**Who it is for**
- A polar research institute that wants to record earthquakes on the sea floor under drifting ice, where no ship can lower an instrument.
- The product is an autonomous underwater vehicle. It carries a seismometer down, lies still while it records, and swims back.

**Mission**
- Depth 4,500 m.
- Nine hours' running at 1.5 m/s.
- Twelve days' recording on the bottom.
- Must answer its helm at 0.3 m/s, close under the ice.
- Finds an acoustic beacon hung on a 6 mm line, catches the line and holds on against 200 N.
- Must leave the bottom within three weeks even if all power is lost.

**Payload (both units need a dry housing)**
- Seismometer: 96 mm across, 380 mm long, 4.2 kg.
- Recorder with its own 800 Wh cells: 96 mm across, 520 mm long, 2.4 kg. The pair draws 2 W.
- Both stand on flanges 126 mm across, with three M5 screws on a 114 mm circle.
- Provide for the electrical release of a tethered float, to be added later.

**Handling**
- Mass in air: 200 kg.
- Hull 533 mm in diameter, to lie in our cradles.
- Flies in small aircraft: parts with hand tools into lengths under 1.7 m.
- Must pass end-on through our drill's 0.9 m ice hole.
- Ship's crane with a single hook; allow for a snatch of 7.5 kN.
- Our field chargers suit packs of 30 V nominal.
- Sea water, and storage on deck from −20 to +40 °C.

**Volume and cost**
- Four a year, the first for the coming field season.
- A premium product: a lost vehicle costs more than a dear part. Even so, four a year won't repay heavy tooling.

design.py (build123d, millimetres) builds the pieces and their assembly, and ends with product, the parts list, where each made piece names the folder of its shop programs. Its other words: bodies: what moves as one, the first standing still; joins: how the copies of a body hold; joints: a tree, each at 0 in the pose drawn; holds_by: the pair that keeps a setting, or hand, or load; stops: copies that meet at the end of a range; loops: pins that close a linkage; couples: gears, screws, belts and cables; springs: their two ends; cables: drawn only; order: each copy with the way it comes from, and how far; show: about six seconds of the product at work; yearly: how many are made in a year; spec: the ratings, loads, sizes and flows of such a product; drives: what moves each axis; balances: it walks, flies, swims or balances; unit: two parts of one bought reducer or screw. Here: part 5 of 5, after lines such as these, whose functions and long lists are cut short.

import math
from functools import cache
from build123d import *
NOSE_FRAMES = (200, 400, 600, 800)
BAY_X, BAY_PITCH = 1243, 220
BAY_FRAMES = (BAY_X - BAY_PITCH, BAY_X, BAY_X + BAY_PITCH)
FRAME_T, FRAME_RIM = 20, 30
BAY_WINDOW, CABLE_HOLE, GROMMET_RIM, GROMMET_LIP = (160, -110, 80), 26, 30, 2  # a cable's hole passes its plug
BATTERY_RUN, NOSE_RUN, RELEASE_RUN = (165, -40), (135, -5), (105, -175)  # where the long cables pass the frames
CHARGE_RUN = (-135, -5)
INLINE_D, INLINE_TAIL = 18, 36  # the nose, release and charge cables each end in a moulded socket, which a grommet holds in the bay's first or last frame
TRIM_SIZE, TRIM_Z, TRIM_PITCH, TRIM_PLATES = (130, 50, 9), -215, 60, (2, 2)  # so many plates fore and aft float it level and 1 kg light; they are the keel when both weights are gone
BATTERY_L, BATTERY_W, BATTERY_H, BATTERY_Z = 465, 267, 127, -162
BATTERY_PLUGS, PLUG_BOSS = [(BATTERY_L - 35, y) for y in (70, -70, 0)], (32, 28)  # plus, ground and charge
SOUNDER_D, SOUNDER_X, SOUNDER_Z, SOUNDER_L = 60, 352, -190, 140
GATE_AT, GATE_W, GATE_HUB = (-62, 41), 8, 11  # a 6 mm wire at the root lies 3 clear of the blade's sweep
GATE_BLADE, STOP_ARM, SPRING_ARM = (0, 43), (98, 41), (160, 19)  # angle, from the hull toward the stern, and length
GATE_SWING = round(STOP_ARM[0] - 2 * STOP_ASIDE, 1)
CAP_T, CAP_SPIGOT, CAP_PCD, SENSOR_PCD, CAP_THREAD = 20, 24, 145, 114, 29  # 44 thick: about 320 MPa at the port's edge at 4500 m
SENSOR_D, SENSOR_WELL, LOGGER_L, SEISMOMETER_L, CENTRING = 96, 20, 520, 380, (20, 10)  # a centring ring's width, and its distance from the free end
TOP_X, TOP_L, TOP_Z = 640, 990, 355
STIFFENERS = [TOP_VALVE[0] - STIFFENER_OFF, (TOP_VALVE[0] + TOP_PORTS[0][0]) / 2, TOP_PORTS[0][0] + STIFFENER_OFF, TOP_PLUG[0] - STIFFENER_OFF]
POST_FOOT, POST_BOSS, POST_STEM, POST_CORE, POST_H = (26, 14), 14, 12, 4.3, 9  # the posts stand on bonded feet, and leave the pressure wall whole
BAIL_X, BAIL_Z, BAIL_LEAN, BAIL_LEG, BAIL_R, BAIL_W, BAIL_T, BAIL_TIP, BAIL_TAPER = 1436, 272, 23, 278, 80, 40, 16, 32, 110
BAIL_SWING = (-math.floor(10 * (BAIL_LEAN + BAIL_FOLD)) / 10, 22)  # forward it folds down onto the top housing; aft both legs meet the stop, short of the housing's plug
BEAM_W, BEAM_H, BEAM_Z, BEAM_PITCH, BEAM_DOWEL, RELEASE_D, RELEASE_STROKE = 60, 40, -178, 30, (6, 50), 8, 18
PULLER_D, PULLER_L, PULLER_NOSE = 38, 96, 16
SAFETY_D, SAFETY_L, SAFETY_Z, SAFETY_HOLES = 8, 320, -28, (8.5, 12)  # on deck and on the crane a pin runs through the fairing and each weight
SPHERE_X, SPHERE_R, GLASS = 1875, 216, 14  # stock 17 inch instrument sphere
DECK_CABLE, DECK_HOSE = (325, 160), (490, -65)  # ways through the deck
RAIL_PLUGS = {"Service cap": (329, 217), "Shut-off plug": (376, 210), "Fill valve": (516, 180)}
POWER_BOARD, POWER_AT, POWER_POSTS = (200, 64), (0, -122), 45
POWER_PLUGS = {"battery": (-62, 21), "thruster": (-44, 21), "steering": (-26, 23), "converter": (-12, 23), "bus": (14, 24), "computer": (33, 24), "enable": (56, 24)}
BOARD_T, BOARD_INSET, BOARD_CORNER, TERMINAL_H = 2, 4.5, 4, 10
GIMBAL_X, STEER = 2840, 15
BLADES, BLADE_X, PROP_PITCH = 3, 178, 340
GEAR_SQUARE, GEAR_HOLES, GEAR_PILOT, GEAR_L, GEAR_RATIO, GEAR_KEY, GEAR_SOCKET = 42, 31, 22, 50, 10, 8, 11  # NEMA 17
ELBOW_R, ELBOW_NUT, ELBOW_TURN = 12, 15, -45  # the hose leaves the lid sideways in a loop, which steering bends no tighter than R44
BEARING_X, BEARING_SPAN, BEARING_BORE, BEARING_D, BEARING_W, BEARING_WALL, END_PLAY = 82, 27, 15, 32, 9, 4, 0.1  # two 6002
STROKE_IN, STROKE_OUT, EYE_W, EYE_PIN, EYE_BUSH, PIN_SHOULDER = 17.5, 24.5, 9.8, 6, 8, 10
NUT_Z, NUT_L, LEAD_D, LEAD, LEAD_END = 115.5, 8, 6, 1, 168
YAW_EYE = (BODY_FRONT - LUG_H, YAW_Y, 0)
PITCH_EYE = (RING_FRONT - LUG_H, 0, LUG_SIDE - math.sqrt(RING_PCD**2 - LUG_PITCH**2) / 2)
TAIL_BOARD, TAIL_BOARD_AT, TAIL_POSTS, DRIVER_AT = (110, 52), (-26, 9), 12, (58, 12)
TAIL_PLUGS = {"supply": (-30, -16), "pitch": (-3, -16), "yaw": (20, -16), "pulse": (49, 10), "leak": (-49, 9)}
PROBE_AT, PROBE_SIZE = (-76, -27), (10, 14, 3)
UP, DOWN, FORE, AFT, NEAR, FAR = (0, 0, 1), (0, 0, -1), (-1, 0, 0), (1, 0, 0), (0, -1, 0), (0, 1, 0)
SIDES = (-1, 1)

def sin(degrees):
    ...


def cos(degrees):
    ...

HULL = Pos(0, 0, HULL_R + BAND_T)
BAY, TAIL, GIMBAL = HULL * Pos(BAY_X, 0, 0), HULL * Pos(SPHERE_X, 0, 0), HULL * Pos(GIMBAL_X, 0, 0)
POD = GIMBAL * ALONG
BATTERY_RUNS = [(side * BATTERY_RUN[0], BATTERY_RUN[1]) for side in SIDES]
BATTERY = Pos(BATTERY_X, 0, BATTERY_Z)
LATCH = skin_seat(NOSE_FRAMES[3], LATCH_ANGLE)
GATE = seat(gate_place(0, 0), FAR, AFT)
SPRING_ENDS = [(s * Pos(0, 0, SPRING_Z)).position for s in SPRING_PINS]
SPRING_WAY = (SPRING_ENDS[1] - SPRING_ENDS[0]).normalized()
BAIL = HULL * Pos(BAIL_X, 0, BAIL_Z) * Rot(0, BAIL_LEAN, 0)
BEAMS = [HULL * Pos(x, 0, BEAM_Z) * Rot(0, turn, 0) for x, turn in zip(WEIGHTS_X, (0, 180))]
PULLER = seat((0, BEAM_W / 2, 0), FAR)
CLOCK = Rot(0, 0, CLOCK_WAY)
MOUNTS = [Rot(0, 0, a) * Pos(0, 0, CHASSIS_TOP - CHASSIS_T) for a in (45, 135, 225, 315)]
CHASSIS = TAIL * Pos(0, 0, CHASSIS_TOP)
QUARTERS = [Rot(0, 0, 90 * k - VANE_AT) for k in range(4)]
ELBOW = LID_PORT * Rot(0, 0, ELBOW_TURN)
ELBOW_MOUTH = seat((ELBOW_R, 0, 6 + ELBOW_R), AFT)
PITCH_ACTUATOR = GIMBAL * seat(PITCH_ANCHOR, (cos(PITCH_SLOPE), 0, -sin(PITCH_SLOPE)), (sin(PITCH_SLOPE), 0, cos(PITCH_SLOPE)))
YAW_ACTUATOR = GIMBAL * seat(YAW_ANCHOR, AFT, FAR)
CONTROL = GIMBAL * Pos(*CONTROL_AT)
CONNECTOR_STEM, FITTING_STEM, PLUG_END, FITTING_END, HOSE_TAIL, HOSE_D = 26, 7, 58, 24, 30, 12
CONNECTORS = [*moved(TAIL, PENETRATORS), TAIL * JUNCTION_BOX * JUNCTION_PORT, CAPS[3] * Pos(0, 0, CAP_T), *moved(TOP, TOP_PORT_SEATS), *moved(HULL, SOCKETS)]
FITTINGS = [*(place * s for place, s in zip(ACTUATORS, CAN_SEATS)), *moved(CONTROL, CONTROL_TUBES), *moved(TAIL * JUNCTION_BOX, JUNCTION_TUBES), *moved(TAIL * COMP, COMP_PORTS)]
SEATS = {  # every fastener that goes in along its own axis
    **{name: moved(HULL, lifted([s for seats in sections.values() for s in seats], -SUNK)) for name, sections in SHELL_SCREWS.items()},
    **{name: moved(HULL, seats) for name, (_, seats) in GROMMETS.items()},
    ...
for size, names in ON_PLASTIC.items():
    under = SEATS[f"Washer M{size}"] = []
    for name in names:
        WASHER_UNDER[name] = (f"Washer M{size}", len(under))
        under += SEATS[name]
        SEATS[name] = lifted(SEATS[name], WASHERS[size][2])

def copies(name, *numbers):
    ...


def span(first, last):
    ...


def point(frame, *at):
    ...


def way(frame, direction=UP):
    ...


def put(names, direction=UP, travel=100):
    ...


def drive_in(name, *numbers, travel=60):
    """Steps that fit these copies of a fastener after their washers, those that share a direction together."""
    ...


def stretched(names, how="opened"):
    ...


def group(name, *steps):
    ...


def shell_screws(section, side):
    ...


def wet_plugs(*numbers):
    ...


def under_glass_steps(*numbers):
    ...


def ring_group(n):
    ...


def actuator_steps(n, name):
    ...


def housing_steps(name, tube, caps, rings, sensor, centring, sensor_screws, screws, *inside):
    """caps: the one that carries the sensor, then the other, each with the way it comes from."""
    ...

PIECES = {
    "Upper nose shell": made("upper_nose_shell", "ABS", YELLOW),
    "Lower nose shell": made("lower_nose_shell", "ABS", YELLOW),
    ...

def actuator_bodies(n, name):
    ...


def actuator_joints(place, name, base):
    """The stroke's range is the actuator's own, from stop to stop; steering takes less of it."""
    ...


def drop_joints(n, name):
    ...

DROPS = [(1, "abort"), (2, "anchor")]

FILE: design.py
BODIES = {
    "hull": [],
    "gimbal ring": ["Gimbal ring-1", "Yaw support arm-1", "Actuator lug-2", *copies("Lug screw", 3, 4), *copies("Yaw arm screw"), *copies("Pivot bush", 1, 2), *copies("Pivot pin", 3, 4),
                    *copies("Clevis screw", 2, 3), *copies("Clevis nut", 2, 3), "Tail anode-2", "Anode screw-2"],
    "thruster": [*(f"{piece}-1" for piece in ("Inner body", "Interface plate", "Motor housing", "Motor lid", "Gear housing", "Bearing retainer", "Seal retainer", "Thruster motor stator", "Gearhead case", "Thruster bleed screw",
                                              "Shaft seal", "Lid O-ring", "Retainer O-ring", "Elbow fitting")), "Actuator lug-3", "Clevis screw-4", "Clevis nut-4", *copies("Plate O-ring", 1, 2), *copies("Bearing outer ring", 1, 2), *copies("Lug screw", 5, 6), *copies("Pivot bush", 3, 4),
                 *copies("Duct quarter", 1, 2, 3, 4), *(c for name in ("Motor screw", "Gearhead screw", "Flange screw", "Thruster screw", "Lid screw", "Retainer screw", "Duct screw") for c in copies(name))],
    "propeller": [*(f"{piece}-1" for piece in ("Propeller", "Propeller sleeve", "Propeller shaft", "Propeller end screw", "Bearing spacer", "Circlip", "Gearhead output")), *copies("Bearing inner ring", 1, 2), "Washer M6-1", *copies("Propeller set screw")],
    "rotor": ["Thruster motor rotor-1", "Gearhead collet-1", "Collet screw-1"],
    **actuator_bodies(1, "pitch"),
    **actuator_bodies(2, "yaw"),
    "latch gate": ["Latch gate-1", "Gate spring pin-1"],
    "bail": ["Bail-1"],
    **{f"{name} pin": [f"Release pin-{n}"] for n, name in DROPS},
    **{f"{name} weight": [f"Drop weight-{n}", f"Corroding link-{n}"] for n, name in DROPS},
    **{f"{name} safety pin": [f"Safety pin-{n}"] for n, name in DROPS},
}

ORDER = [
    *group("shaft", put("Propeller shaft-1"), put(["Bearing inner ring-2", "Bearing outer ring-2"], FORE, 45), put("Bearing spacer-1", FORE, 35), put(["Bearing inner ring-1", "Bearing outer ring-1"], FORE, 15), stretched("Circlip-1")),
    *group("retainer", put("Bearing retainer-1"), stretched("Retainer O-ring-1"), put("Shaft seal-1", AFT, 15)),
    *group("lid", put("Motor lid-1"), stretched("Lid O-ring-1"), drive_in("Thruster bleed screw", travel=15)),
    *group("thruster", put("Interface plate-1"), stretched(copies("Plate O-ring", 1, 2)), put(["Thruster motor stator-1", "Thruster motor rotor-1"], FORE, 40), drive_in("Motor screw", travel=30),
           put(["Gearhead case-1", "Gearhead collet-1", "Gearhead output-1"], AFT, 20), drive_in("Gearhead screw"), drive_in("Collet screw", travel=35), put("Gear housing-1", AFT, 80), put("Motor housing-1", FORE, 85), drive_in("Flange screw", travel=25),
           put("@shaft", AFT, 55), put("@retainer", AFT, 75), put("Seal retainer-1", AFT, 60), drive_in("Retainer screw", travel=25), put("@lid", FORE, 15), drive_in("Lid screw", travel=15),
           drive_in("Elbow fitting", travel=15)),
    *actuator_steps(1, "pitch"),
    *actuator_steps(2, "yaw"),
    *group("pitch drive", put("@pitch actuator"), put("@pitch eye", way(PITCH_ACTUATOR), 15)),
    *group("yaw drive", put("@yaw actuator"), put("@yaw eye", AFT, 15), put("Actuator lug-3", AFT, 25), drive_in("Clevis screw", 4, travel=35), drive_in("Clevis nut", 4, travel=12)),
    *group("yaw arm", put("Yaw support arm-1"), drive_in("Tail anode", 2, travel=15), drive_in("Anode screw", 2, travel=25)),
    *group("ring", put("Gimbal ring-1"), drive_in("Pivot bush", 1, 2, travel=15), put("Actuator lug-2", FORE, 15), drive_in("Lug screw", 3, 4, travel=20)),
    *group("gimbal", put("Inner body-1"), drive_in("Pivot bush", 3, 4, travel=15), put("@thruster", FORE, 220), drive_in("Thruster screw", travel=40), put("@ring", FORE, 140), drive_in("Pivot pin", 3, 4, travel=30),
           put("@yaw drive", FORE, 110), drive_in("Lug screw", 5, 6, travel=90), put("@yaw arm", FORE, 20), drive_in("Yaw arm screw", travel=25), drive_in("Clevis screw", 3, travel=35), drive_in("Clevis nut", 3, travel=10)),
    *group("controller", put("Controller base-1"), drive_in("Short standoff", travel=10), put("Tail controller board-1", UP, 10), drive_in("Board screw", *span(7, 10), travel=12), put(["Motor driver-1", "Leak probe-1"], UP, 30), drive_in("Driver screw", travel=25),
           put("Controller O-ring-1", UP, 30), put("Controller cover-1", UP, 40), drive_in("Controller screw", travel=30), drive_in("Tube fitting", 3, 4, 5, 6, travel=15), drive_in("Bleed screw", 2, travel=10)),
    *group("propeller", put("Propeller-1"), put("Propeller sleeve-1", FORE, 55)),
    *group("duct", *(put(f"Duct quarter-{n}", way(POD * QUARTERS[n - 1], (cos(45), sin(45), 0)), 40) for n in span(1, 4))),
    *group("steering gear", put("Cross plate-1"), put("Frame arm-1", NEAR, 15), put("Frame arm-2", FAR, 15), drive_in("Arm screw", travel=30), put("Actuator lug-1", AFT, 15), drive_in("Lug screw", 1, 2, travel=20),
           drive_in("Tail anode", 1, travel=15), drive_in("Anode screw", 1, travel=25),
           put("@gimbal", UP, 150), drive_in("Pivot pin", 1, 2, travel=30), put("@pitch drive", DOWN, 100), drive_in("Clevis screw", 1, 2, travel=35), drive_in("Clevis nut", 1, 2, travel=12), put("@controller", UP, 100), drive_in("Base screw", travel=25),
           put(copies("Frame foot", 1, 3), NEAR, 15), put(copies("Frame foot", 2, 4), FAR, 15), drive_in("Foot screw", 1, 2, 3, 4, travel=45),
           put("@duct", AFT, 140), drive_in("Duct screw", travel=25), put("@propeller", AFT, 100), drive_in("Propeller end screw", travel=55), drive_in("Propeller set screw", travel=35)),
    *group("chassis", put("Chassis-1"), put("Computer-1", DOWN, 15), drive_in("Stack screw", travel=15), put(["Converter-1", "Desiccant can-1"], UP, 15), drive_in("Bracket screw, thread lock", 9, 10, 11, travel=15),
           put(copies("Inertial unit bracket", 1, 2), UP, 15), drive_in("Bracket screw, thread lock", 1, 2, 3, 4, travel=15), put("Inertial unit-1", UP, 90), drive_in("Bracket screw, thread lock", 5, 6, 7, 8, travel=15),
           drive_in("Long standoff", travel=10), put("Power board-1", UP, 15), drive_in("Board screw", *span(1, 6), travel=12)),
    *group("upper half", put("Upper hemisphere-1"), drive_in("Vacuum port", travel=30), under_glass_steps(9, 10)),
    *(step for n in span(1, 4) for step in group(f"mount {n}", put(f"Chassis mount-{n}"), put(f"Mount pad-{n}", way(MOUNTS[n - 1], AFT), 15))),
    *group("sphere", put("Lower hemisphere-1"), wet_plugs(*span(1, 7)), drive_in("Depth sensor", travel=30), under_glass_steps(*span(1, 8)), *(put(f"@mount {n}", UP, 45) for n in span(1, 4)), put("@chassis", UP, 110), drive_in("Chassis screw", travel=20),
           put("@upper half", UP, 150), stretched("Sphere equator band-1"), put("Sphere key-1", way(CLOCK, AFT), 15)),
    *group("collar", put("Sphere collar-1"), put("Collar liner-1", DOWN, 25)),
    *group("junction", put("Junction box-1"), put("Terminal block-1", NEAR, 80), drive_in("Terminal screw", travel=80), put("Junction O-ring-1", NEAR, 10), put("Junction cover-1", NEAR, 10), drive_in("Junction screw", travel=25),
           drive_in("Tube fitting", 7, 8, travel=15), wet_plugs(8), drive_in("Oil relief valve", travel=15), drive_in("Bleed screw", 1, travel=10)),
    *group("spring cage", put("Compensator can-1"), put("Compensator spring-1", DOWN, 170), put("Compensator piston-1", DOWN, 110), drive_in("Tell-tale screw", travel=25)),
    *group("compensator", put("Compensator base-1"), drive_in("Tube fitting", 9, 10, travel=15), put("Rolling diaphragm-1", UP, 30), put("@spring cage", UP, 45), drive_in("Compensator screw", travel=85)),
    *(step for n, name in ((1, "Near"), (2, "Far")) for step in group(f"gunwale {n}", put(f"{name} gunwale-1"), put(f"Gunwale tie-{n}", DOWN, 15), drive_in("Gunwale tie screw", *span(3 * n - 2, 3 * n), travel=40))),
    *group("far rail", put("@gunwale 2"), put("Stop switch-1", DOWN, 15), drive_in("Switch screw", travel=50)),
    *group("deck", put("Deck-1"), drive_in("Release cable grommet", 2, travel=25), put(copies("Deck post", *span(1, 6)), UP, 15), drive_in("Deck screw", travel=30), put("@compensator", UP, 80), put("@junction", UP, 230),
           put(["Acoustic modem-1", "Modem transducer-1"], UP, 230), put("Release timer-1", UP, 230), drive_in("Unit screw", travel=30),
           put("Seat pad-1", UP, 30), put("@sphere", UP, 400),
           put("@gunwale 1", UP, 280), put("@far rail", UP, 280), put("@collar", UP, 220), drive_in("Sphere keeper", travel=30), drive_in("Sphere keeper screw", travel=95), put(copies("Cover tab", 1, 2), UP, 30), drive_in("Cover tab screw", travel=25),
           drive_in("Cover lug", travel=15), drive_in("Cover lug screw", travel=40),
           *(drive_in(name, travel=25) for name in RAIL_PLUGS)),
    *housing_steps("payload", "Payload housing tube-1", [("End cap-3", AFT), ("End cap-2", FORE)], ["Cap O-ring-4", "Cap O-ring-3"], "Seismometer-1", "Centring ring-2", (4, 5, 6), span(13, 22)),
    *group("lugged payload", put("@payload"), drive_in("Payload lug", travel=20), drive_in("Long cap screw", travel=40)),
    *housing_steps("top housing", "Top housing tube-1", [("Front end cap-1", FORE), ("End cap-1", AFT)], ["Cap O-ring-1", "Cap O-ring-2"], "Data logger-1", "Centring ring-1", (1, 2, 3), span(1, 12),
                   *(put(f"Port stiffener-{n}", AFT, 300) for n in span(1, len(STIFFENERS)))),
    *group("top", put("@top housing"), drive_in("Blanking plug", travel=15), drive_in("Anode plug", 1, travel=15), drive_in("Relief valve", travel=15), drive_in("Post foot", travel=10), drive_in("Release post", travel=10), wet_plugs(10, 11),
           put(["Housing key-1", "Bail stop-1"], DOWN, 90), put("Saddle-1", DOWN, 40), stretched(copies("Tube band", 1, 2))),
    *(step for n in span(1, 4) for step in ring_group(n)),
    *(step for n, name in DROPS for step in group(f"{name} weight", put(f"Drop weight-{n}"), drive_in("Corroding link", n, travel=15))),
    *(step for n in (1, 2) for step in group(f"lifting beam {n}", put(f"Lifting beam-{n}"), drive_in("Lifting beam pin", n, travel=25))),
    *group("bay", put("Bay frame-2"), put("Release beam-1", FORE, 15), drive_in("Beam dowel", travel=40), put("Release beam-2", AFT, 20), put("Bay buoyancy block-2", FORE, 15), put("Bay buoyancy block-1", FORE, 15), put("Bay frame-1", FORE, 15),
           put("Bay buoyancy block-3", AFT, 15), put("Bay buoyancy block-4", AFT, 15), put("@lifting beam 1", AFT, 540), put("@lifting beam 2", AFT, 540), put("Bay frame-3", AFT, 80), drive_in("Beam screw", travel=35),
           put(copies("Bay tie rod", 1, 2), AFT, 500), drive_in("Tie washer", 5, 6, 7, 8, travel=20), drive_in("Tie nut", 5, 6, 7, 8, travel=20),
           put("@lugged payload", AFT, 500), drive_in("Payload lug screw", travel=40), stretched("Payload band-1"), drive_in("Anode plug", 2, travel=15), wet_plugs(9),
           drive_in("Socket grommet", travel=25), drive_in("In-line socket", travel=45), drive_in("Cable plug", 12, 13, travel=20), drive_in("Charge socket cap", travel=20),
           drive_in("Battery lead grommet", travel=25), drive_in("Nose cable grommet", 4, 5, travel=25), drive_in("Charge lead grommet", travel=25), drive_in("Release cable grommet", 1, travel=25),
           *(drive_in("Trim weight", n, travel=20) for n in span(1, sum(TRIM_PLATES))), drive_in("Fore trim screw", travel=35), drive_in("Aft trim screw", travel=50),
           *(put(f"@{name} weight", DOWN, 70) + put([f"Pin puller-{n}", f"Release pin-{n}"], FAR, 50) for n, name in DROPS), put("Lower bay shell-1", DOWN, 280), put("@ring 2", FORE, 50), put("@ring 3", AFT, 50),
           shell_screws("bay", -1), drive_in("Ring lug screw", 5, 6, travel=35), put("Upper bay shell-1", UP, 280), shell_screws("bay", 1), drive_in("Joint dowel", 2, 3, travel=15), drive_in("Safety pin", travel=SAFETY_L)),
    *group("battery", put("Battery-1"), put("Battery pad-1", FORE, 15), put(copies("Battery pad", 2, 3), AFT, 15)),
    *group("array", put("Array frame-1"), put("Homing array-1", FORE, 35), drive_in("Array screw", travel=35)),
    *group("latch", put("Latch horn-1"), drive_in("Gate stop", travel=10), drive_in("Horn spring pin", travel=10), put("Latch gate-1", way(LATCH, FAR), 20), drive_in("Gate spring pin", travel=15), drive_in("Shoulder screw", travel=25),
           drive_in("Gate lock nut", travel=8), put("Gate spring-1", way(LATCH, SPRING_WAY.cross(Vector(FAR))), 15)),
    *group("nose", put("Sounder frame-1"), put("Echo sounder-1", FORE, 15), drive_in("Sounder screw", travel=35), put("Nose buoyancy block A-1", AFT, 15), put("Nose buoyancy block B-1", AFT, 15), put("Battery frame-1", AFT, 15),
           put("Nose buoyancy block C-1", AFT, 15), put("Nose buoyancy block D-1", AFT, 15), put("Latch frame-1", AFT, 15), put(copies("Nose tie rod", 1, 2), AFT, 550),
           drive_in("Tie washer", 1, 2, 3, 4, travel=20), drive_in("Tie nut", 1, 2, 3, 4, travel=20),
           drive_in("Nose cable grommet", 1, 2, 3, travel=25), put("@battery", AFT, 420), put("Battery strap-1", AFT, 80), drive_in("Strap screw", travel=25), put("Lower nose shell-1", DOWN, 280), put("@array", UP, 170), put("@ring 1", AFT, 50),
           shell_screws("nose", -1), put("Upper nose shell-1", UP, 280), shell_screws("nose", 1), drive_in("Joint dowel", 1, travel=15), put("@latch", way(LATCH), 30), drive_in("Latch screw", travel=35)),
    *put("Tail shell-1"), *put("@deck", UP, 260), *put("@ring 4", FORE, 50), *drive_in("Ring lug screw", 7, 8, travel=35), *shell_screws("tail", -1), *drive_in("Joint dowel", 4, travel=15), *put("Stop key-1", FAR, 70),
    *put("@steering gear", UP, 300), *drive_in("Post screw", travel=60), *drive_in("Foot screw", 5, 6, travel=45),
    *put("@bay", FORE, 40), *put("Aft joint clamp-1", UP, 280), *put("Aft joint clamp-2", DOWN, 280), *drive_in("Clamp screw", 3, 4), *drive_in("Clamp nut", 3, 4, travel=20),
    *put("@nose", FORE, 40), *put("Fore joint clamp-1", UP, 280), *put("Fore joint clamp-2", DOWN, 280), *drive_in("Clamp screw", 1, 2), *drive_in("Clamp nut", 1, 2, travel=20),
    *put("Tail cover-1", UP, 280), *drive_in("Cover screw", travel=30),
    *put("@top", UP, 100), *stretched(copies("Hull band", 1, 2)), *put("Band buckle-1", FAR, 30), *put("Band buckle-2", NEAR, 30),
    *drive_in("Bail friction washer", travel=10), *put("Bail-1", way(BAIL), 250), *drive_in("Bail sleeve", travel=20), *drive_in("Bail screw", travel=35),
]


def cable(d, finish, *corners, ends=("hull", "hull")):
    """A cable that rounds each of its corners as widely as it can; `ends` are the bodies that carry its two ends."""
    stops = [(HULL * Pos(c)).position for c in corners]
    runs = [b - a for a, b in zip(stops, stops[1:])]
    ways = [run.normalized() for run in runs]
    turns = [0, *(math.tan(math.radians(a.get_angle(b)) / 2) for a, b in zip(ways, ways[1:])), 0]
    room = [run.length / max(a + b, 1e-6) for run, a, b in zip(runs, turns, turns[1:])]
    marks = [(stops[0], ways[0])]
    for k in range(1, len(runs)):
        reach = min(min(room[k - 1 : k + 1]) * turns[k], 150)
        marks += [(stops[k] - ways[k - 1] * reach, ways[k - 1]), (stops[k] + ways[k] * reach, ways[k])]
    marks.append((stops[-1], ways[-1]))
    marks = [mark for mark, after in zip(marks, marks[1:]) if (after[0] - mark[0]).length > 0.5] + marks[-1:]
    bodies = [ends[0], *[ends[0] if ends[0] == ends[1] else "hull"] * (len(marks) - 2), ends[1]]
    return {"d": d, "finish": finish, "through": [[body, [round(v, 2) for v in at], [round(v, 4) for v in along]] for body, (at, along) in zip(bodies, marks)]}


def twin(lead, aside=(1.3, 0, 0)):
    """A lead and its return, side by side."""
    shifted = lambda side: [[body, [round(v + side * step, 2) for v, step in zip(at, aside)], along] for body, at, along in lead["through"]]
    return [{**lead, "finish": finish, "through": shifted(side)} for side, finish in zip(SIDES, (lead["finish"], SHEATH))]


def wired_hose(corners, finish, before, after, body="hull", aside=(1.3, 0, 0)):
    """An oil-filled hose from a body to the hull, and the wires that run through it from terminal to terminal."""
    hose = cable(HOSE_D, HOSE, *corners, ends=(body, "hull"))
    first, last = cable(2.5, finish, *before, ends=(body, body)), cable(2.5, finish, *after)
    return [hose, *twin({**first, "through": [*first["through"][:-1], *hose["through"], *last["through"][1:]]}, aside)]


def out_of(place, start, reach, aside=0):
    """Two corners on a seat's axis: where a cable leaves it, and where the cable may turn."""
    return [(HULL.inverse() * place * Pos(0, aside, z)).position for z in (start, start + reach)]


def from_plug(n, reach, aside=0):
    return out_of(CONNECTORS[n - 1], PLUG_END, reach, aside)


def from_fitting(n, reach):
    return out_of(FITTINGS[n - 1], FITTING_END, reach)


def from_post(n, reach):
    return out_of(SEATS["Release post"][n - 1], POST_H, reach)


def from_battery(plug, reach):
    return out_of(HULL * BATTERY * Pos(*BATTERY_PLUGS[plug], BATTERY_H), PLUG_BOSS[1], reach)


def from_puller(n, reach, aside=0):
    return out_of(BEAMS[n - 1] * PULLER, PULLER_L, reach, aside)


def behind_plug(n, reach, aside=0):
    return out_of(CONNECTORS[n - 1], -CONNECTOR_STEM, -reach, aside)


def behind_socket(n, reach):
    return out_of(SEATS["In-line socket"][n - 1], -INLINE_TAIL, -reach)


def from_elbow(reach):
    return out_of(POD * ELBOW * ELBOW_MOUTH, ELBOW_NUT, reach)


def behind_fitting(n, reach):
    """The wires that come out of a hose, through its fitting."""
    return out_of(FITTINGS[n - 1], FITTING_END, -FITTING_END - FITTING_STEM - reach)


def from_power_board(plug, reach, aside=0):
    (x, y), raised = POWER_PLUGS[plug], TERMINAL_H * (plug in ("battery", "thruster"))
    return out_of(CHASSIS * Pos(POWER_AT[0] + x + aside, POWER_AT[1] + y, POWER_POSTS), BOARD_T + raised, reach - raised)


def under_power_board(plug, depth, aside=0):
    """From a plug of the power board over its edge, and down through the chassis."""
    end, over = from_power_board(plug, 30, aside)
    return [end, over, (over.X, -72, over.Z), (over.X, -72, -depth)]


def from_tail_board(plug, reach):
    raised = TERMINAL_H * (plug == "supply")
    return out_of(CONTROL * Pos(*TAIL_BOARD_AT, TAIL_POSTS) * Pos(*TAIL_PLUGS[plug], 0), BOARD_T + raised, reach - raised)


def on_driver(y, reach):
    return out_of(CONTROL * Pos(DRIVER_AT[0], DRIVER_AT[1] + y, 19), 0, reach)


def through_frames(run, fore, aft, before=30, after=20):
    """Going aft: a straight run through the grommets of the frames between two stations, with a corner beyond each end."""
    first, last = fore - FRAME_T / 2 - 3, aft + FRAME_T / 2 + GROMMET_LIP + 3
    return [(x, *run) for x in (first - before, first, last, last + after)]


def back(corners):
    return corners[::-1]


# Supply rails
#   30 V (26 to 32), 30 A fuse: battery, plus and ground on 4 mm2 leads of their own, to the power board. The ground lead also carries the pack's RS-485 and enable wires.
#   30 V, 25 A fuse: power board, junction box, oil hose, motor driver. The driver is set to 21 A (12 N m), and falls back to 8 A after a minute, so a fouled propeller blows no fuse.
#   30 V, 7.5 A fuse: by the same way on wires of its own, tail controller board and its two actuator bridges (2 A each).
#   24 V, 4 A: converter, behind a 5 A fuse; inertial unit, and through the computer's serial card the depth sensor, array, sounder and modem.
#   5 V, 3 A: step-down converter of the power board; computer. The tail controller board makes its own 5 V, 0.5 A, for encoders and Hall sensors.
#   Charge, 32 V 15 A: socket on the aft bay frame, in reach with the tail cover off; its own lead to the pack's protection board.
#   Asleep on the sea floor, every rail above is off: the computer gives the power board's sleep timer (3 V coin cell) a time, and the timer opens the pack's enable wire until then, or until the modem wakes it.
#   The logger feeds and reads the seismometer from its own cells: 2 W for 336 hours take 672 of their 800 Wh. Modem and release timer each have a cell of their own.
# Drives and inputs
#   Thruster motor and Hall sensors: motor driver, thruster hose. Pitch and yaw motors and encoders: tail controller board, one hose each. Depth sensor, for the pitch loop: serial card.
#   Pin pullers: one output each of the release timer, which has its own cell and is also tripped by the modem; if all fails, the corroding links let both weights go.
#   Burn wires for a float's tether (no float is fitted): data logger, grey lead. Leak probe: tail controller board.
#   Stop: pulling the stop key from outside, or the shut-off plug with the cover off, opens the pack's enable wire, and with it every rail. The key's second pole disarms the release timer.
#   The sleep timer also keeps the vehicle dead while it is craned in, and an acoustic command puts it to sleep before it is hooked.
# Oil: the compensator feeds the junction box, and through the hoses the controller, both actuators and the thruster. It is pumped in at the fill valve, and each unit is bled at its own screw,
#   rolled uppermost, until the tell-tales stand in the middle of their slots; the relief valve guards against overfilling.
HOSE, SHEATH, RED_LEAD, GREY_LEAD, BLUE_LEAD = "#dcc22a plastic", "black rubber", "#b3222a plastic", "#9a9c9a plastic", "#2c56a8 plastic"
SUPPLY_HOSE = [*from_fitting(7, 55), (2330, -50, 170), (2440, -60, 115), (2375, -150, 60), (2350, -90, -20), (2365, -65, -60), (2372, -62, -160), *back(from_fitting(3, 115))]
THROUGH_ELBOW = [*out_of(POD * ELBOW, -FITTING_STEM - 19, FITTING_STEM + 19 + 6 + ELBOW_R), *out_of(POD * ELBOW * ELBOW_MOUTH, 0, ELBOW_NUT)]
CABLES = [
    # battery and nose; the loops at the fore joint let the nose come forward until a hand reaches the plugs
    *(cable(9, finish, *from_battery(plug, 170), (965, run[0], 130), (965, *run), *through_frames(run, *BAY_FRAMES[::2])[1:], *back(from_plug(n, 60)))
      for n, plug, run, finish in ((1, 0, BATTERY_RUNS[1], RED_LEAD), (4, 1, BATTERY_RUNS[0], SHEATH))),
    cable(7, SHEATH, *from_battery(2, 130), (935, CHARGE_RUN[0], 90), (935, *CHARGE_RUN), *through_frames(CHARGE_RUN, *BAY_FRAMES[:2])[1:], *back(behind_socket(3, 60))),
    cable(7, SHEATH, *from_plug(2, 40), *back(through_frames(NOSE_RUN, *BAY_FRAMES[1:])), *back(behind_socket(1, 60))),
    cable(7, SHEATH, *from_plug(12, 40), (915, 100, 110), (860, 150, 110), (860, *NOSE_RUN), *back(through_frames(NOSE_RUN, *NOSE_FRAMES[1::2]))[1:], (260, 6, 0), (216, 6, 0)),
    cable(6, SHEATH, (216, -6, 0), (250, -6, 0), (SOUNDER_X, 0, 0), (SOUNDER_X, 0, -30)),
    # payload, top housing and releases; the seismometer's lead has a service loop, and with the logger's it leaves by a notch in the tail cover's front edge
    cable(6, SHEATH, *from_plug(9, 35), (1580, -110, 40), (1580, -20, 150), (1590, 120, 60), (1625, 195, 170), *back(from_plug(11, 55, -3))),
    cable(6, "#8a9a3a plastic", *from_plug(11, 40, 3), (1630, 150, 160), (1630, -190, 70), (1605, -200, -5), (1560, -140, 10), (1530, -70, -45), *back(from_plug(3, 65))),
    cable(5, GREY_LEAD, *from_plug(10, 40), (1280, 10, 570), (1000, 20, 540), *back(from_post(2, 40))),
    cable(5, SHEATH, *from_post(1, 30), (690, -70, 450), (700, -125, 350), *back(from_post(4, 30))),
    cable(5, SHEATH, *from_post(3, 30), (890, -70, 450), (880, -120, 385), *back(from_post(5, 30))),
    *(cable(2, SHEATH, *from_post(2, 9), *back(from_post(n, 9))) for n in (1, 3)),
    cable(5, SHEATH, (2165, DECK_CABLE[1], -50), *((SPHERE_X + DECK_CABLE[0], DECK_CABLE[1], z) for z in (-50, -80, -108, -145)), (2080, 135, -190), (1650, 135, -190), *back(from_plug(13, 40))),
    cable(5, SHEATH, *behind_socket(2, 22), (1400, 166, BEAM_Z), *back(from_puller(2, 40, -6))),
    cable(5, SHEATH, *from_puller(2, 36, 6), (1310, 162, BEAM_Z), *back(through_frames(RELEASE_RUN, BAY_X, BAY_X, 15)), (1180, 162, BEAM_Z), *back(from_puller(1, 36))),
    # tail bay
    cable(10, HOSE, *from_plug(5, 46), (2168, -55, 30), (2135, -110, 80), (2125, -218, 60), (2060, -180, 70), *back(from_plug(8, 36))),
    cable(7, SHEATH, *from_plug(6, 30), (2180, -15, -10), (2230, -45, 0), (2310, -32, -30), (2348, 7, -30)),
    cable(5, RED_LEAD, *from_plug(7, 25, -3), (2176, 110, -66), (2178, 175, -66), (2204, 217, -66), (2204, 217, -20)),
    cable(5, RED_LEAD, *from_plug(7, 42, 3), (2197, 115, -74), (2251, 150, -70), (2251, 210, -70), (2251, 210, -20)),
    cable(4, RED_LEAD, (2255, 210, -20), (2255, 210, -44), (2290, 210, -44)),
    cable(4, RED_LEAD, (2290, 185, -37), (2230, 185, -37), (2165, 185, -37)),
    cable(5, SHEATH, (2376, 75, -35), (2376, 130, -35), (2210, 135, -15), (2165, 135, -15)),
    # oil-filled hoses
    cable(HOSE_D, HOSE, *from_fitting(9, 50), (2335, -120, 40), (2335, -215, 12), (2095, -225, 14), *back(from_fitting(8, 50))),
    cable(HOSE_D, HOSE, *from_fitting(10, 20), *back(out_of(SEATS["Fill valve"][0], -HOSE_TAIL, -42))),
    *wired_hose(SUPPLY_HOSE, RED_LEAD, [(2217, -121, 48), (2217, -143, 48), (2217, -143, 80), *back(behind_fitting(7, 15))], [*behind_fitting(3, 42), *back(from_tail_board("supply", 23))]),
    *wired_hose(SUPPLY_HOSE, RED_LEAD, [(2217, -121, 36), (2217, -149, 36), (2217, -149, 80), *back(behind_fitting(7, 15))], [*behind_fitting(3, 52), *back(on_driver(0, 28))], aside=(0, 2.2, 0))[1:],
    *wired_hose([*from_fitting(1, 42), *back(from_fitting(4, 112))], BLUE_LEAD, back(behind_fitting(1, 4.5)), [*behind_fitting(4, 42), *back(from_tail_board("pitch", 23))], "pitch actuator"),
    *wired_hose([*from_fitting(2, 55), (2690, 5, 95), (2742, -80, 45), (2720, -88, -70), (2640, -100, -112), *back(from_fitting(5, 75))],
                BLUE_LEAD, back(behind_fitting(2, 4.5)), [*behind_fitting(5, 42), *back(from_tail_board("yaw", 23))], "yaw actuator"),
    *wired_hose([*from_elbow(44), (2706, -72, -112), *back(from_fitting(6, 58))], RED_LEAD, THROUGH_ELBOW, [*behind_fitting(6, 42), *back(on_driver(-10, 18))], "thruster", (1.3, 1.3, 0)),
    # in the sphere
    cable(3.5, RED_LEAD, *under_power_board("battery", 33, 3.6), (1765, -20, -29), *back(behind_plug(1, 30))),
    cable(3.5, SHEATH, *under_power_board("battery", 46, -3.6), *back(behind_plug(4, 25, 3))),
    cable(3, GREY_LEAD, *under_power_board("enable", 40, -2.5), (1890, -98, -40), (1790, -92, -50), *back(behind_plug(4, 22, -3))),
    *(cable(3.5, finish, *under_power_board("thruster", 64 - 2 * side, side * 3.6), (1985, -72, 2 * side - 64), *back(behind_plug(5, 25, side * 2))) for side, finish in zip(SIDES, (SHEATH, RED_LEAD))),
    cable(4, RED_LEAD, *under_power_board("steering", 52), (1985, -72, -52), *back(behind_plug(5, 20))),
    *twin(cable(2.5, RED_LEAD, *from_power_board("converter", 48), (1990, -95, 75), (2015, -60, 2), (2015, -20.5, 2)), (1.3, 1.3, 0)),
    *twin(cable(2.5, RED_LEAD, *under_power_board("computer", 22.8), (SPHERE_X + POWER_PLUGS["computer"][0], -45, -22.8))),
    cable(3, BLUE_LEAD, *under_power_board("bus", 22.8), (SPHERE_X + POWER_PLUGS["bus"][0], -45, -22.8)),
    cable(3, GREY_LEAD, *under_power_board("enable", 25, 2.5), (1990, -20, -22), *back(behind_plug(7, 25, 3))),
    cable(3, BLUE_LEAD, *behind_plug(7, 30, -3), (1960, 20, -56.8), (SPHERE_X + 48, 20, -56.8)),
    *(cable(3, BLUE_LEAD, *behind_plug(n, 30), (1790, y, -56.8), (SPHERE_X - 48, y, -56.8)) for n, y in ((2, 20), (3, -20))),
    cable(3, BLUE_LEAD, *behind_plug(6, 30), (1960, 0, -56.8), (SPHERE_X + 48, 0, -56.8)),
    cable(2, GREY_LEAD, *under_power_board("enable", 30, 7), (1990, -30, -34), *back(behind_plug(6, 22, 3))),
    cable(3, BLUE_LEAD, *out_of(SEATS["Depth sensor"][0], -CONNECTOR_STEM, -30), (1960, -25, -39.8), (SPHERE_X + 48, -25, -39.8)),
    *twin(cable(2.5, RED_LEAD, (2005, 40.5, 2), (2005, 75, 2), (1960, 110, 40), (1900, 110, 70), (1900, 75, 70)), (0, 0, 1.5)),
    *twin(cable(2.5, RED_LEAD, (2020, 40.5, 2), (2020, 65, 2), (2020, 65, -39.8), (1960, 25, -39.8), (SPHERE_X + 48, 25, -39.8)), (1.3, -1.3, 0)),
    cable(4, BLUE_LEAD, (1850, 75, 80), (1850, 135, 80), (1850, 135, -39.8), (1850, 45, -39.8)),
    # in the housings and boxes
    cable(4, BLUE_LEAD, *behind_plug(9, CAP_T + CAP_SPIGOT + SENSOR_WELL - CONNECTOR_STEM)),
    *(cable(4, BLUE_LEAD, *behind_plug(n, 35), (TOP_X + CAP_SPIGOT + LOGGER_L, *tuple(behind_plug(n, 35)[1])[1:])) for n in (10, 11)),
    *(lead for z in (-15, -22) for lead in twin(cable(2.5, RED_LEAD, (2191, -131, z), (2198, -131, z), (2204, -147, z), (2222, -147, z), (2222, -121, z)), (0, 0, 1.3))),
    cable(2, GREY_LEAD, *from_tail_board("leak", 23), *back(out_of(CONTROL * Pos(*PROBE_AT, 0), PROBE_SIZE[2], 34))),
    cable(3, BLUE_LEAD, *from_tail_board("pulse", 26), *back(on_driver(10, 21))),
]

CENTRE = point(GIMBAL, 0, 0, 0)

product = {
    "name": "Autonomous underwater vehicle",
    "yearly": 4,
    "balances": True,
    "pieces": PIECES,
    "bodies": BODIES,
    "joins": [
        *([f"{clamp}-{half}", f"Section ring-{n}", "clamp"] for clamp, rings in (("Fore joint clamp", (1, 2)), ("Aft joint clamp", (3, 4))) for n in rings for half in (1, 2)),
        *([f"Hull band-{n}", other, "clamp"] for n in (1, 2) for other in ("Lower bay shell-1", "Saddle-1")),
        *([f"Tube band-{n}", other, "clamp"] for n in (1, 2) for other in ("Top housing tube-1", "Saddle-1")),
        *(["Payload band-1", other, "clamp"] for other in ("Payload housing tube-1", "Release beam-1")),
        *([name, "Top housing tube-1", "glue"] for name in ("Housing key-1", "Bail stop-1", *copies("Post foot"))),  # polyurethane, which follows the tube as it shrinks
        *([f"Lifting beam pin-{n}", f"Lifting beam-{n}", "press"] for n in (1, 2)), ["Stop key-1", "Stop switch-1", "snap"],
        ["Modem transducer-1", "Acoustic modem-1", "glue"],  # its head comes potted on
        *([f"Port stiffener-{n}", "Top housing tube-1", "glue"] for n in span(1, len(STIFFENERS))),  # filled epoxy, which works in compression
        ["Centring ring-1", "Data logger-1", "glue"], ["Centring ring-2", "Seismometer-1", "glue"], ["Collar liner-1", "Sphere collar-1", "glue"],
        ["Sphere key-1", "Lower hemisphere-1", "glue"],  # polyurethane, which follows the glass as it shrinks
        *([f"Bail friction washer-{n}", f"Lifting beam-{n}", "glue"] for n in (1, 2)),
        ["Gate stop-1", "Latch horn-1", "press"], ["Gate spring pin-1", "Latch gate-1", "press"], ["Horn spring pin-1", "Latch horn-1", "press"],
        *([f"Battery pad-{n}", "Battery-1", "glue"] for n in (1, 2, 3)), ["Leak probe-1", "Controller base-1", "glue"],
        *(["Sphere equator band-1", f"{half} hemisphere-1", "glue"] for half in ("Lower", "Upper")),  # the butyl under it; the vacuum inside is what holds the halves shut
        *([f"Mount pad-{n}", other, "glue"] for n in span(1, 4) for other in (f"Chassis mount-{n}", "Lower hemisphere-1")),
        *([f"Battery lead grommet-{n}", f"Bay frame-{(n + 1) // 2}", "press"] for n in span(1, 6)),
        *([f"Nose cable grommet-{n}", wall, "press"] for n, wall in enumerate(["Sounder frame-1", "Battery frame-1", "Latch frame-1", *copies("Bay frame", 2, 3)], 1)),
        *([f"Charge lead grommet-{n}", f"Bay frame-{n}", "press"] for n in (1, 2)),
        *([f"Release cable grommet-{n}", wall, "press"] for n, wall in enumerate(["Bay frame-2", "Deck-1"], 1)),
        *([f"Socket grommet-{n}", other, "press"] for n, wall in enumerate(copies("Bay frame", 1, 3, 3), 1) for other in (wall, f"In-line socket-{n}")),
        *([f"Pivot bush-{n}", "Gimbal ring-1" if n < 3 else "Inner body-1", "press"] for n in span(1, 4)),
        *([f"{bush}-{n}", f"{host}-{n}", "press"] for n in (1, 2) for bush, host in (("Rod guide bush", "Actuator barrel"), ("Eye bush", "Actuator can"))),
        ["Shaft seal-1", "Bearing retainer-1", "press"], *([f"Bearing inner ring-{n}", "Propeller shaft-1", "press"] for n in (1, 2)), ["Gearhead collet-1", "Thruster motor rotor-1", "clamp"],

        *([f"Duct quarter-{n}", f"Duct quarter-{n % 4 + 1}", "glue"] for n in span(1, 4)),  # epoxy, in the finger joints
        ["Propeller sleeve-1", "Propeller-1", "glue"],
    ],
    "joints": [  # the controller keeps the steering ranges, and finds each zero at the actuator's inner stop, creeping with its current held low
        {"name": "pitch", "type": "hinge", "on": "hull", "moves": "gimbal ring", "at": CENTRE, "axis": FAR, "range": [-STEER, STEER]},
        {"name": "yaw", "type": "hinge", "on": "gimbal ring", "moves": "thruster", "at": CENTRE, "axis": UP, "range": [-STEER, STEER]},
        {"name": "propeller", "type": "hinge", "on": "thruster", "moves": "propeller", "at": point(GIMBAL, BEARING_X, 0, 0), "axis": FORE},
        {"name": "rotor", "type": "hinge", "on": "thruster", "moves": "rotor", "at": CENTRE, "axis": FORE},
        *actuator_joints(PITCH_ACTUATOR, "pitch", "hull"),
        *actuator_joints(YAW_ACTUATOR, "yaw", "gimbal ring"),
        {"name": "latch", "type": "hinge", "on": "hull", "moves": "latch gate", "at": point(HULL * LATCH * GATE, 0, 0, 0), "axis": way(LATCH, NEAR), "range": [0, GATE_SWING]},
        {"name": "bail", "type": "hinge", "on": "hull", "moves": "bail", "at": point(BAIL, 0, 0, 0), "axis": FAR, "range": list(BAIL_SWING), "holds_by": ["Bail friction washer-1", "Bail-1"]},
        *(joint for drop in DROPS for joint in drop_joints(*drop)),
    ],
    "stops": [
        {"joint": "latch", "at": 0, "between": ["Latch gate-1", "Gate stop-1"]},
        {"joint": "latch", "at": GATE_SWING, "between": ["Latch gate-1", "Gate stop-1"]},
        {"joint": "bail", "at": BAIL_SWING[0], "between": ["Bail-1", "Top housing tube-1"]},
        {"joint": "bail", "at": BAIL_SWING[1], "between": ["Bail-1", "Bail stop-1"]},
    ],
    "loops": [
        {"between": ["pitch rod", "gimbal ring"], "at": point(GIMBAL, *PITCH_EYE), "axis": FAR},
        {"between": ["yaw rod", "thruster"], "at": point(GIMBAL, *YAW_EYE), "axis": UP},
    ],
    "couples": [
        {"follows": "rotor", "drive": "propeller", "ratio": GEAR_RATIO, "between": ["Gearhead collet-1", "Gearhead output-1"], "unit": True},
        *({"follows": f"{name} screw", "drive": f"{name} stroke", "ratio": -360 / LEAD, "between": [f"Lead screw-{n}", f"Lead nut-{n}"], "unit": True} for n, name in ((1, "pitch"), (2, "yaw"))),
    ],
    "springs": [{"copy": "Gate spring-1", "from": ["latch gate", point(HULL * LATCH, *(SPRING_ENDS[0] + SPRING_WAY * 1.5))], "to": ["hull", point(HULL * LATCH, *(SPRING_ENDS[1] - SPRING_WAY * 1.5))]}],
    "drives": [  # steering torques are those at the shortest lever in the range (46 in pitch, 48 in yaw), and speeds those at the longest (100 and 73)
        {"joint": "pitch", "by": ["Actuator motor-1", "Lead screw-1"], "rated": 18, "peak": 36, "speed": 7.4},
        {"joint": "yaw", "by": ["Actuator motor-2", "Lead screw-2"], "rated": 19, "peak": 38, "speed": 10},
        {"joint": "propeller", "by": ["Thruster motor stator-1", "Thruster motor rotor-1"], "rated": 4.5, "peak": 12, "speed": 2400},  # it cruises at 300 rpm; 400 rpm and the bollard thrust, 8 N m, are for bursts
        *({"joint": f"{name} release", "by": [f"Pin puller-{n}", f"Release pin-{n}"], "rated": 300, "peak": 300, "speed": 9} for n, name in DROPS),
    ],
    "cables": CABLES,
    "order": ORDER,
    "show": [
        {"move": {"propeller": 720, "yaw": STEER, "latch": GATE_SWING}, "seconds": 1.5, "steady": True},
        {"move": {"propeller": 1728, "yaw": 0, "pitch": STEER, "latch": 0}, "seconds": 2.1, "steady": True},
        {"move": {"propeller": 2736, "yaw": -STEER, "pitch": 0, "anchor release": RELEASE_STROKE}, "seconds": 2.1, "steady": True},
        {"move": {"anchor weight drop": 100}, "seconds": 0.3},
        {"move": {"propeller": 3744, "yaw": 0, "pitch": -STEER, "abort release": RELEASE_STROKE}, "seconds": 2.1, "steady": True},
        {"move": {"abort weight drop": 100}, "seconds": 0.3},
    ],
    # With the anchor weight the crane lifts 232 kg: it then sinks, and lies 4.7 kg heavy while it records. With both weights gone it rises 6 kg light, and afloat rights itself with 9 N m at 30 degrees.
    "spec": {"grams": 200000, "depth_m": 4500, "volts": 30, "watts": 220, "run_hours": 9, "use": "underwater, sea water", "celsius": [-20, 40],
             "loads": [{"on": "Latch gate-1", "newtons": 200, "way": FORE, "at": point(HULL * LATCH * GATE, 0, GATE_BLADE[1] - GATE_W, EYE_W / 2)},  # hanging on the beacon's wire in a current
                       {"on": "Propeller-1", "newtons": 225, "way": FORE, "at": point(GIMBAL, BLADE_X, 0, 0)},  # bollard thrust
                       {"on": "Bail-1", "newtons": 7500, "way": way(BAIL), "at": point(BAIL, 0, 0, BAIL_LEG + BAIL_R)}]},  # a crane's snatch: twice the weight, with 140 litres still in the fairing
}
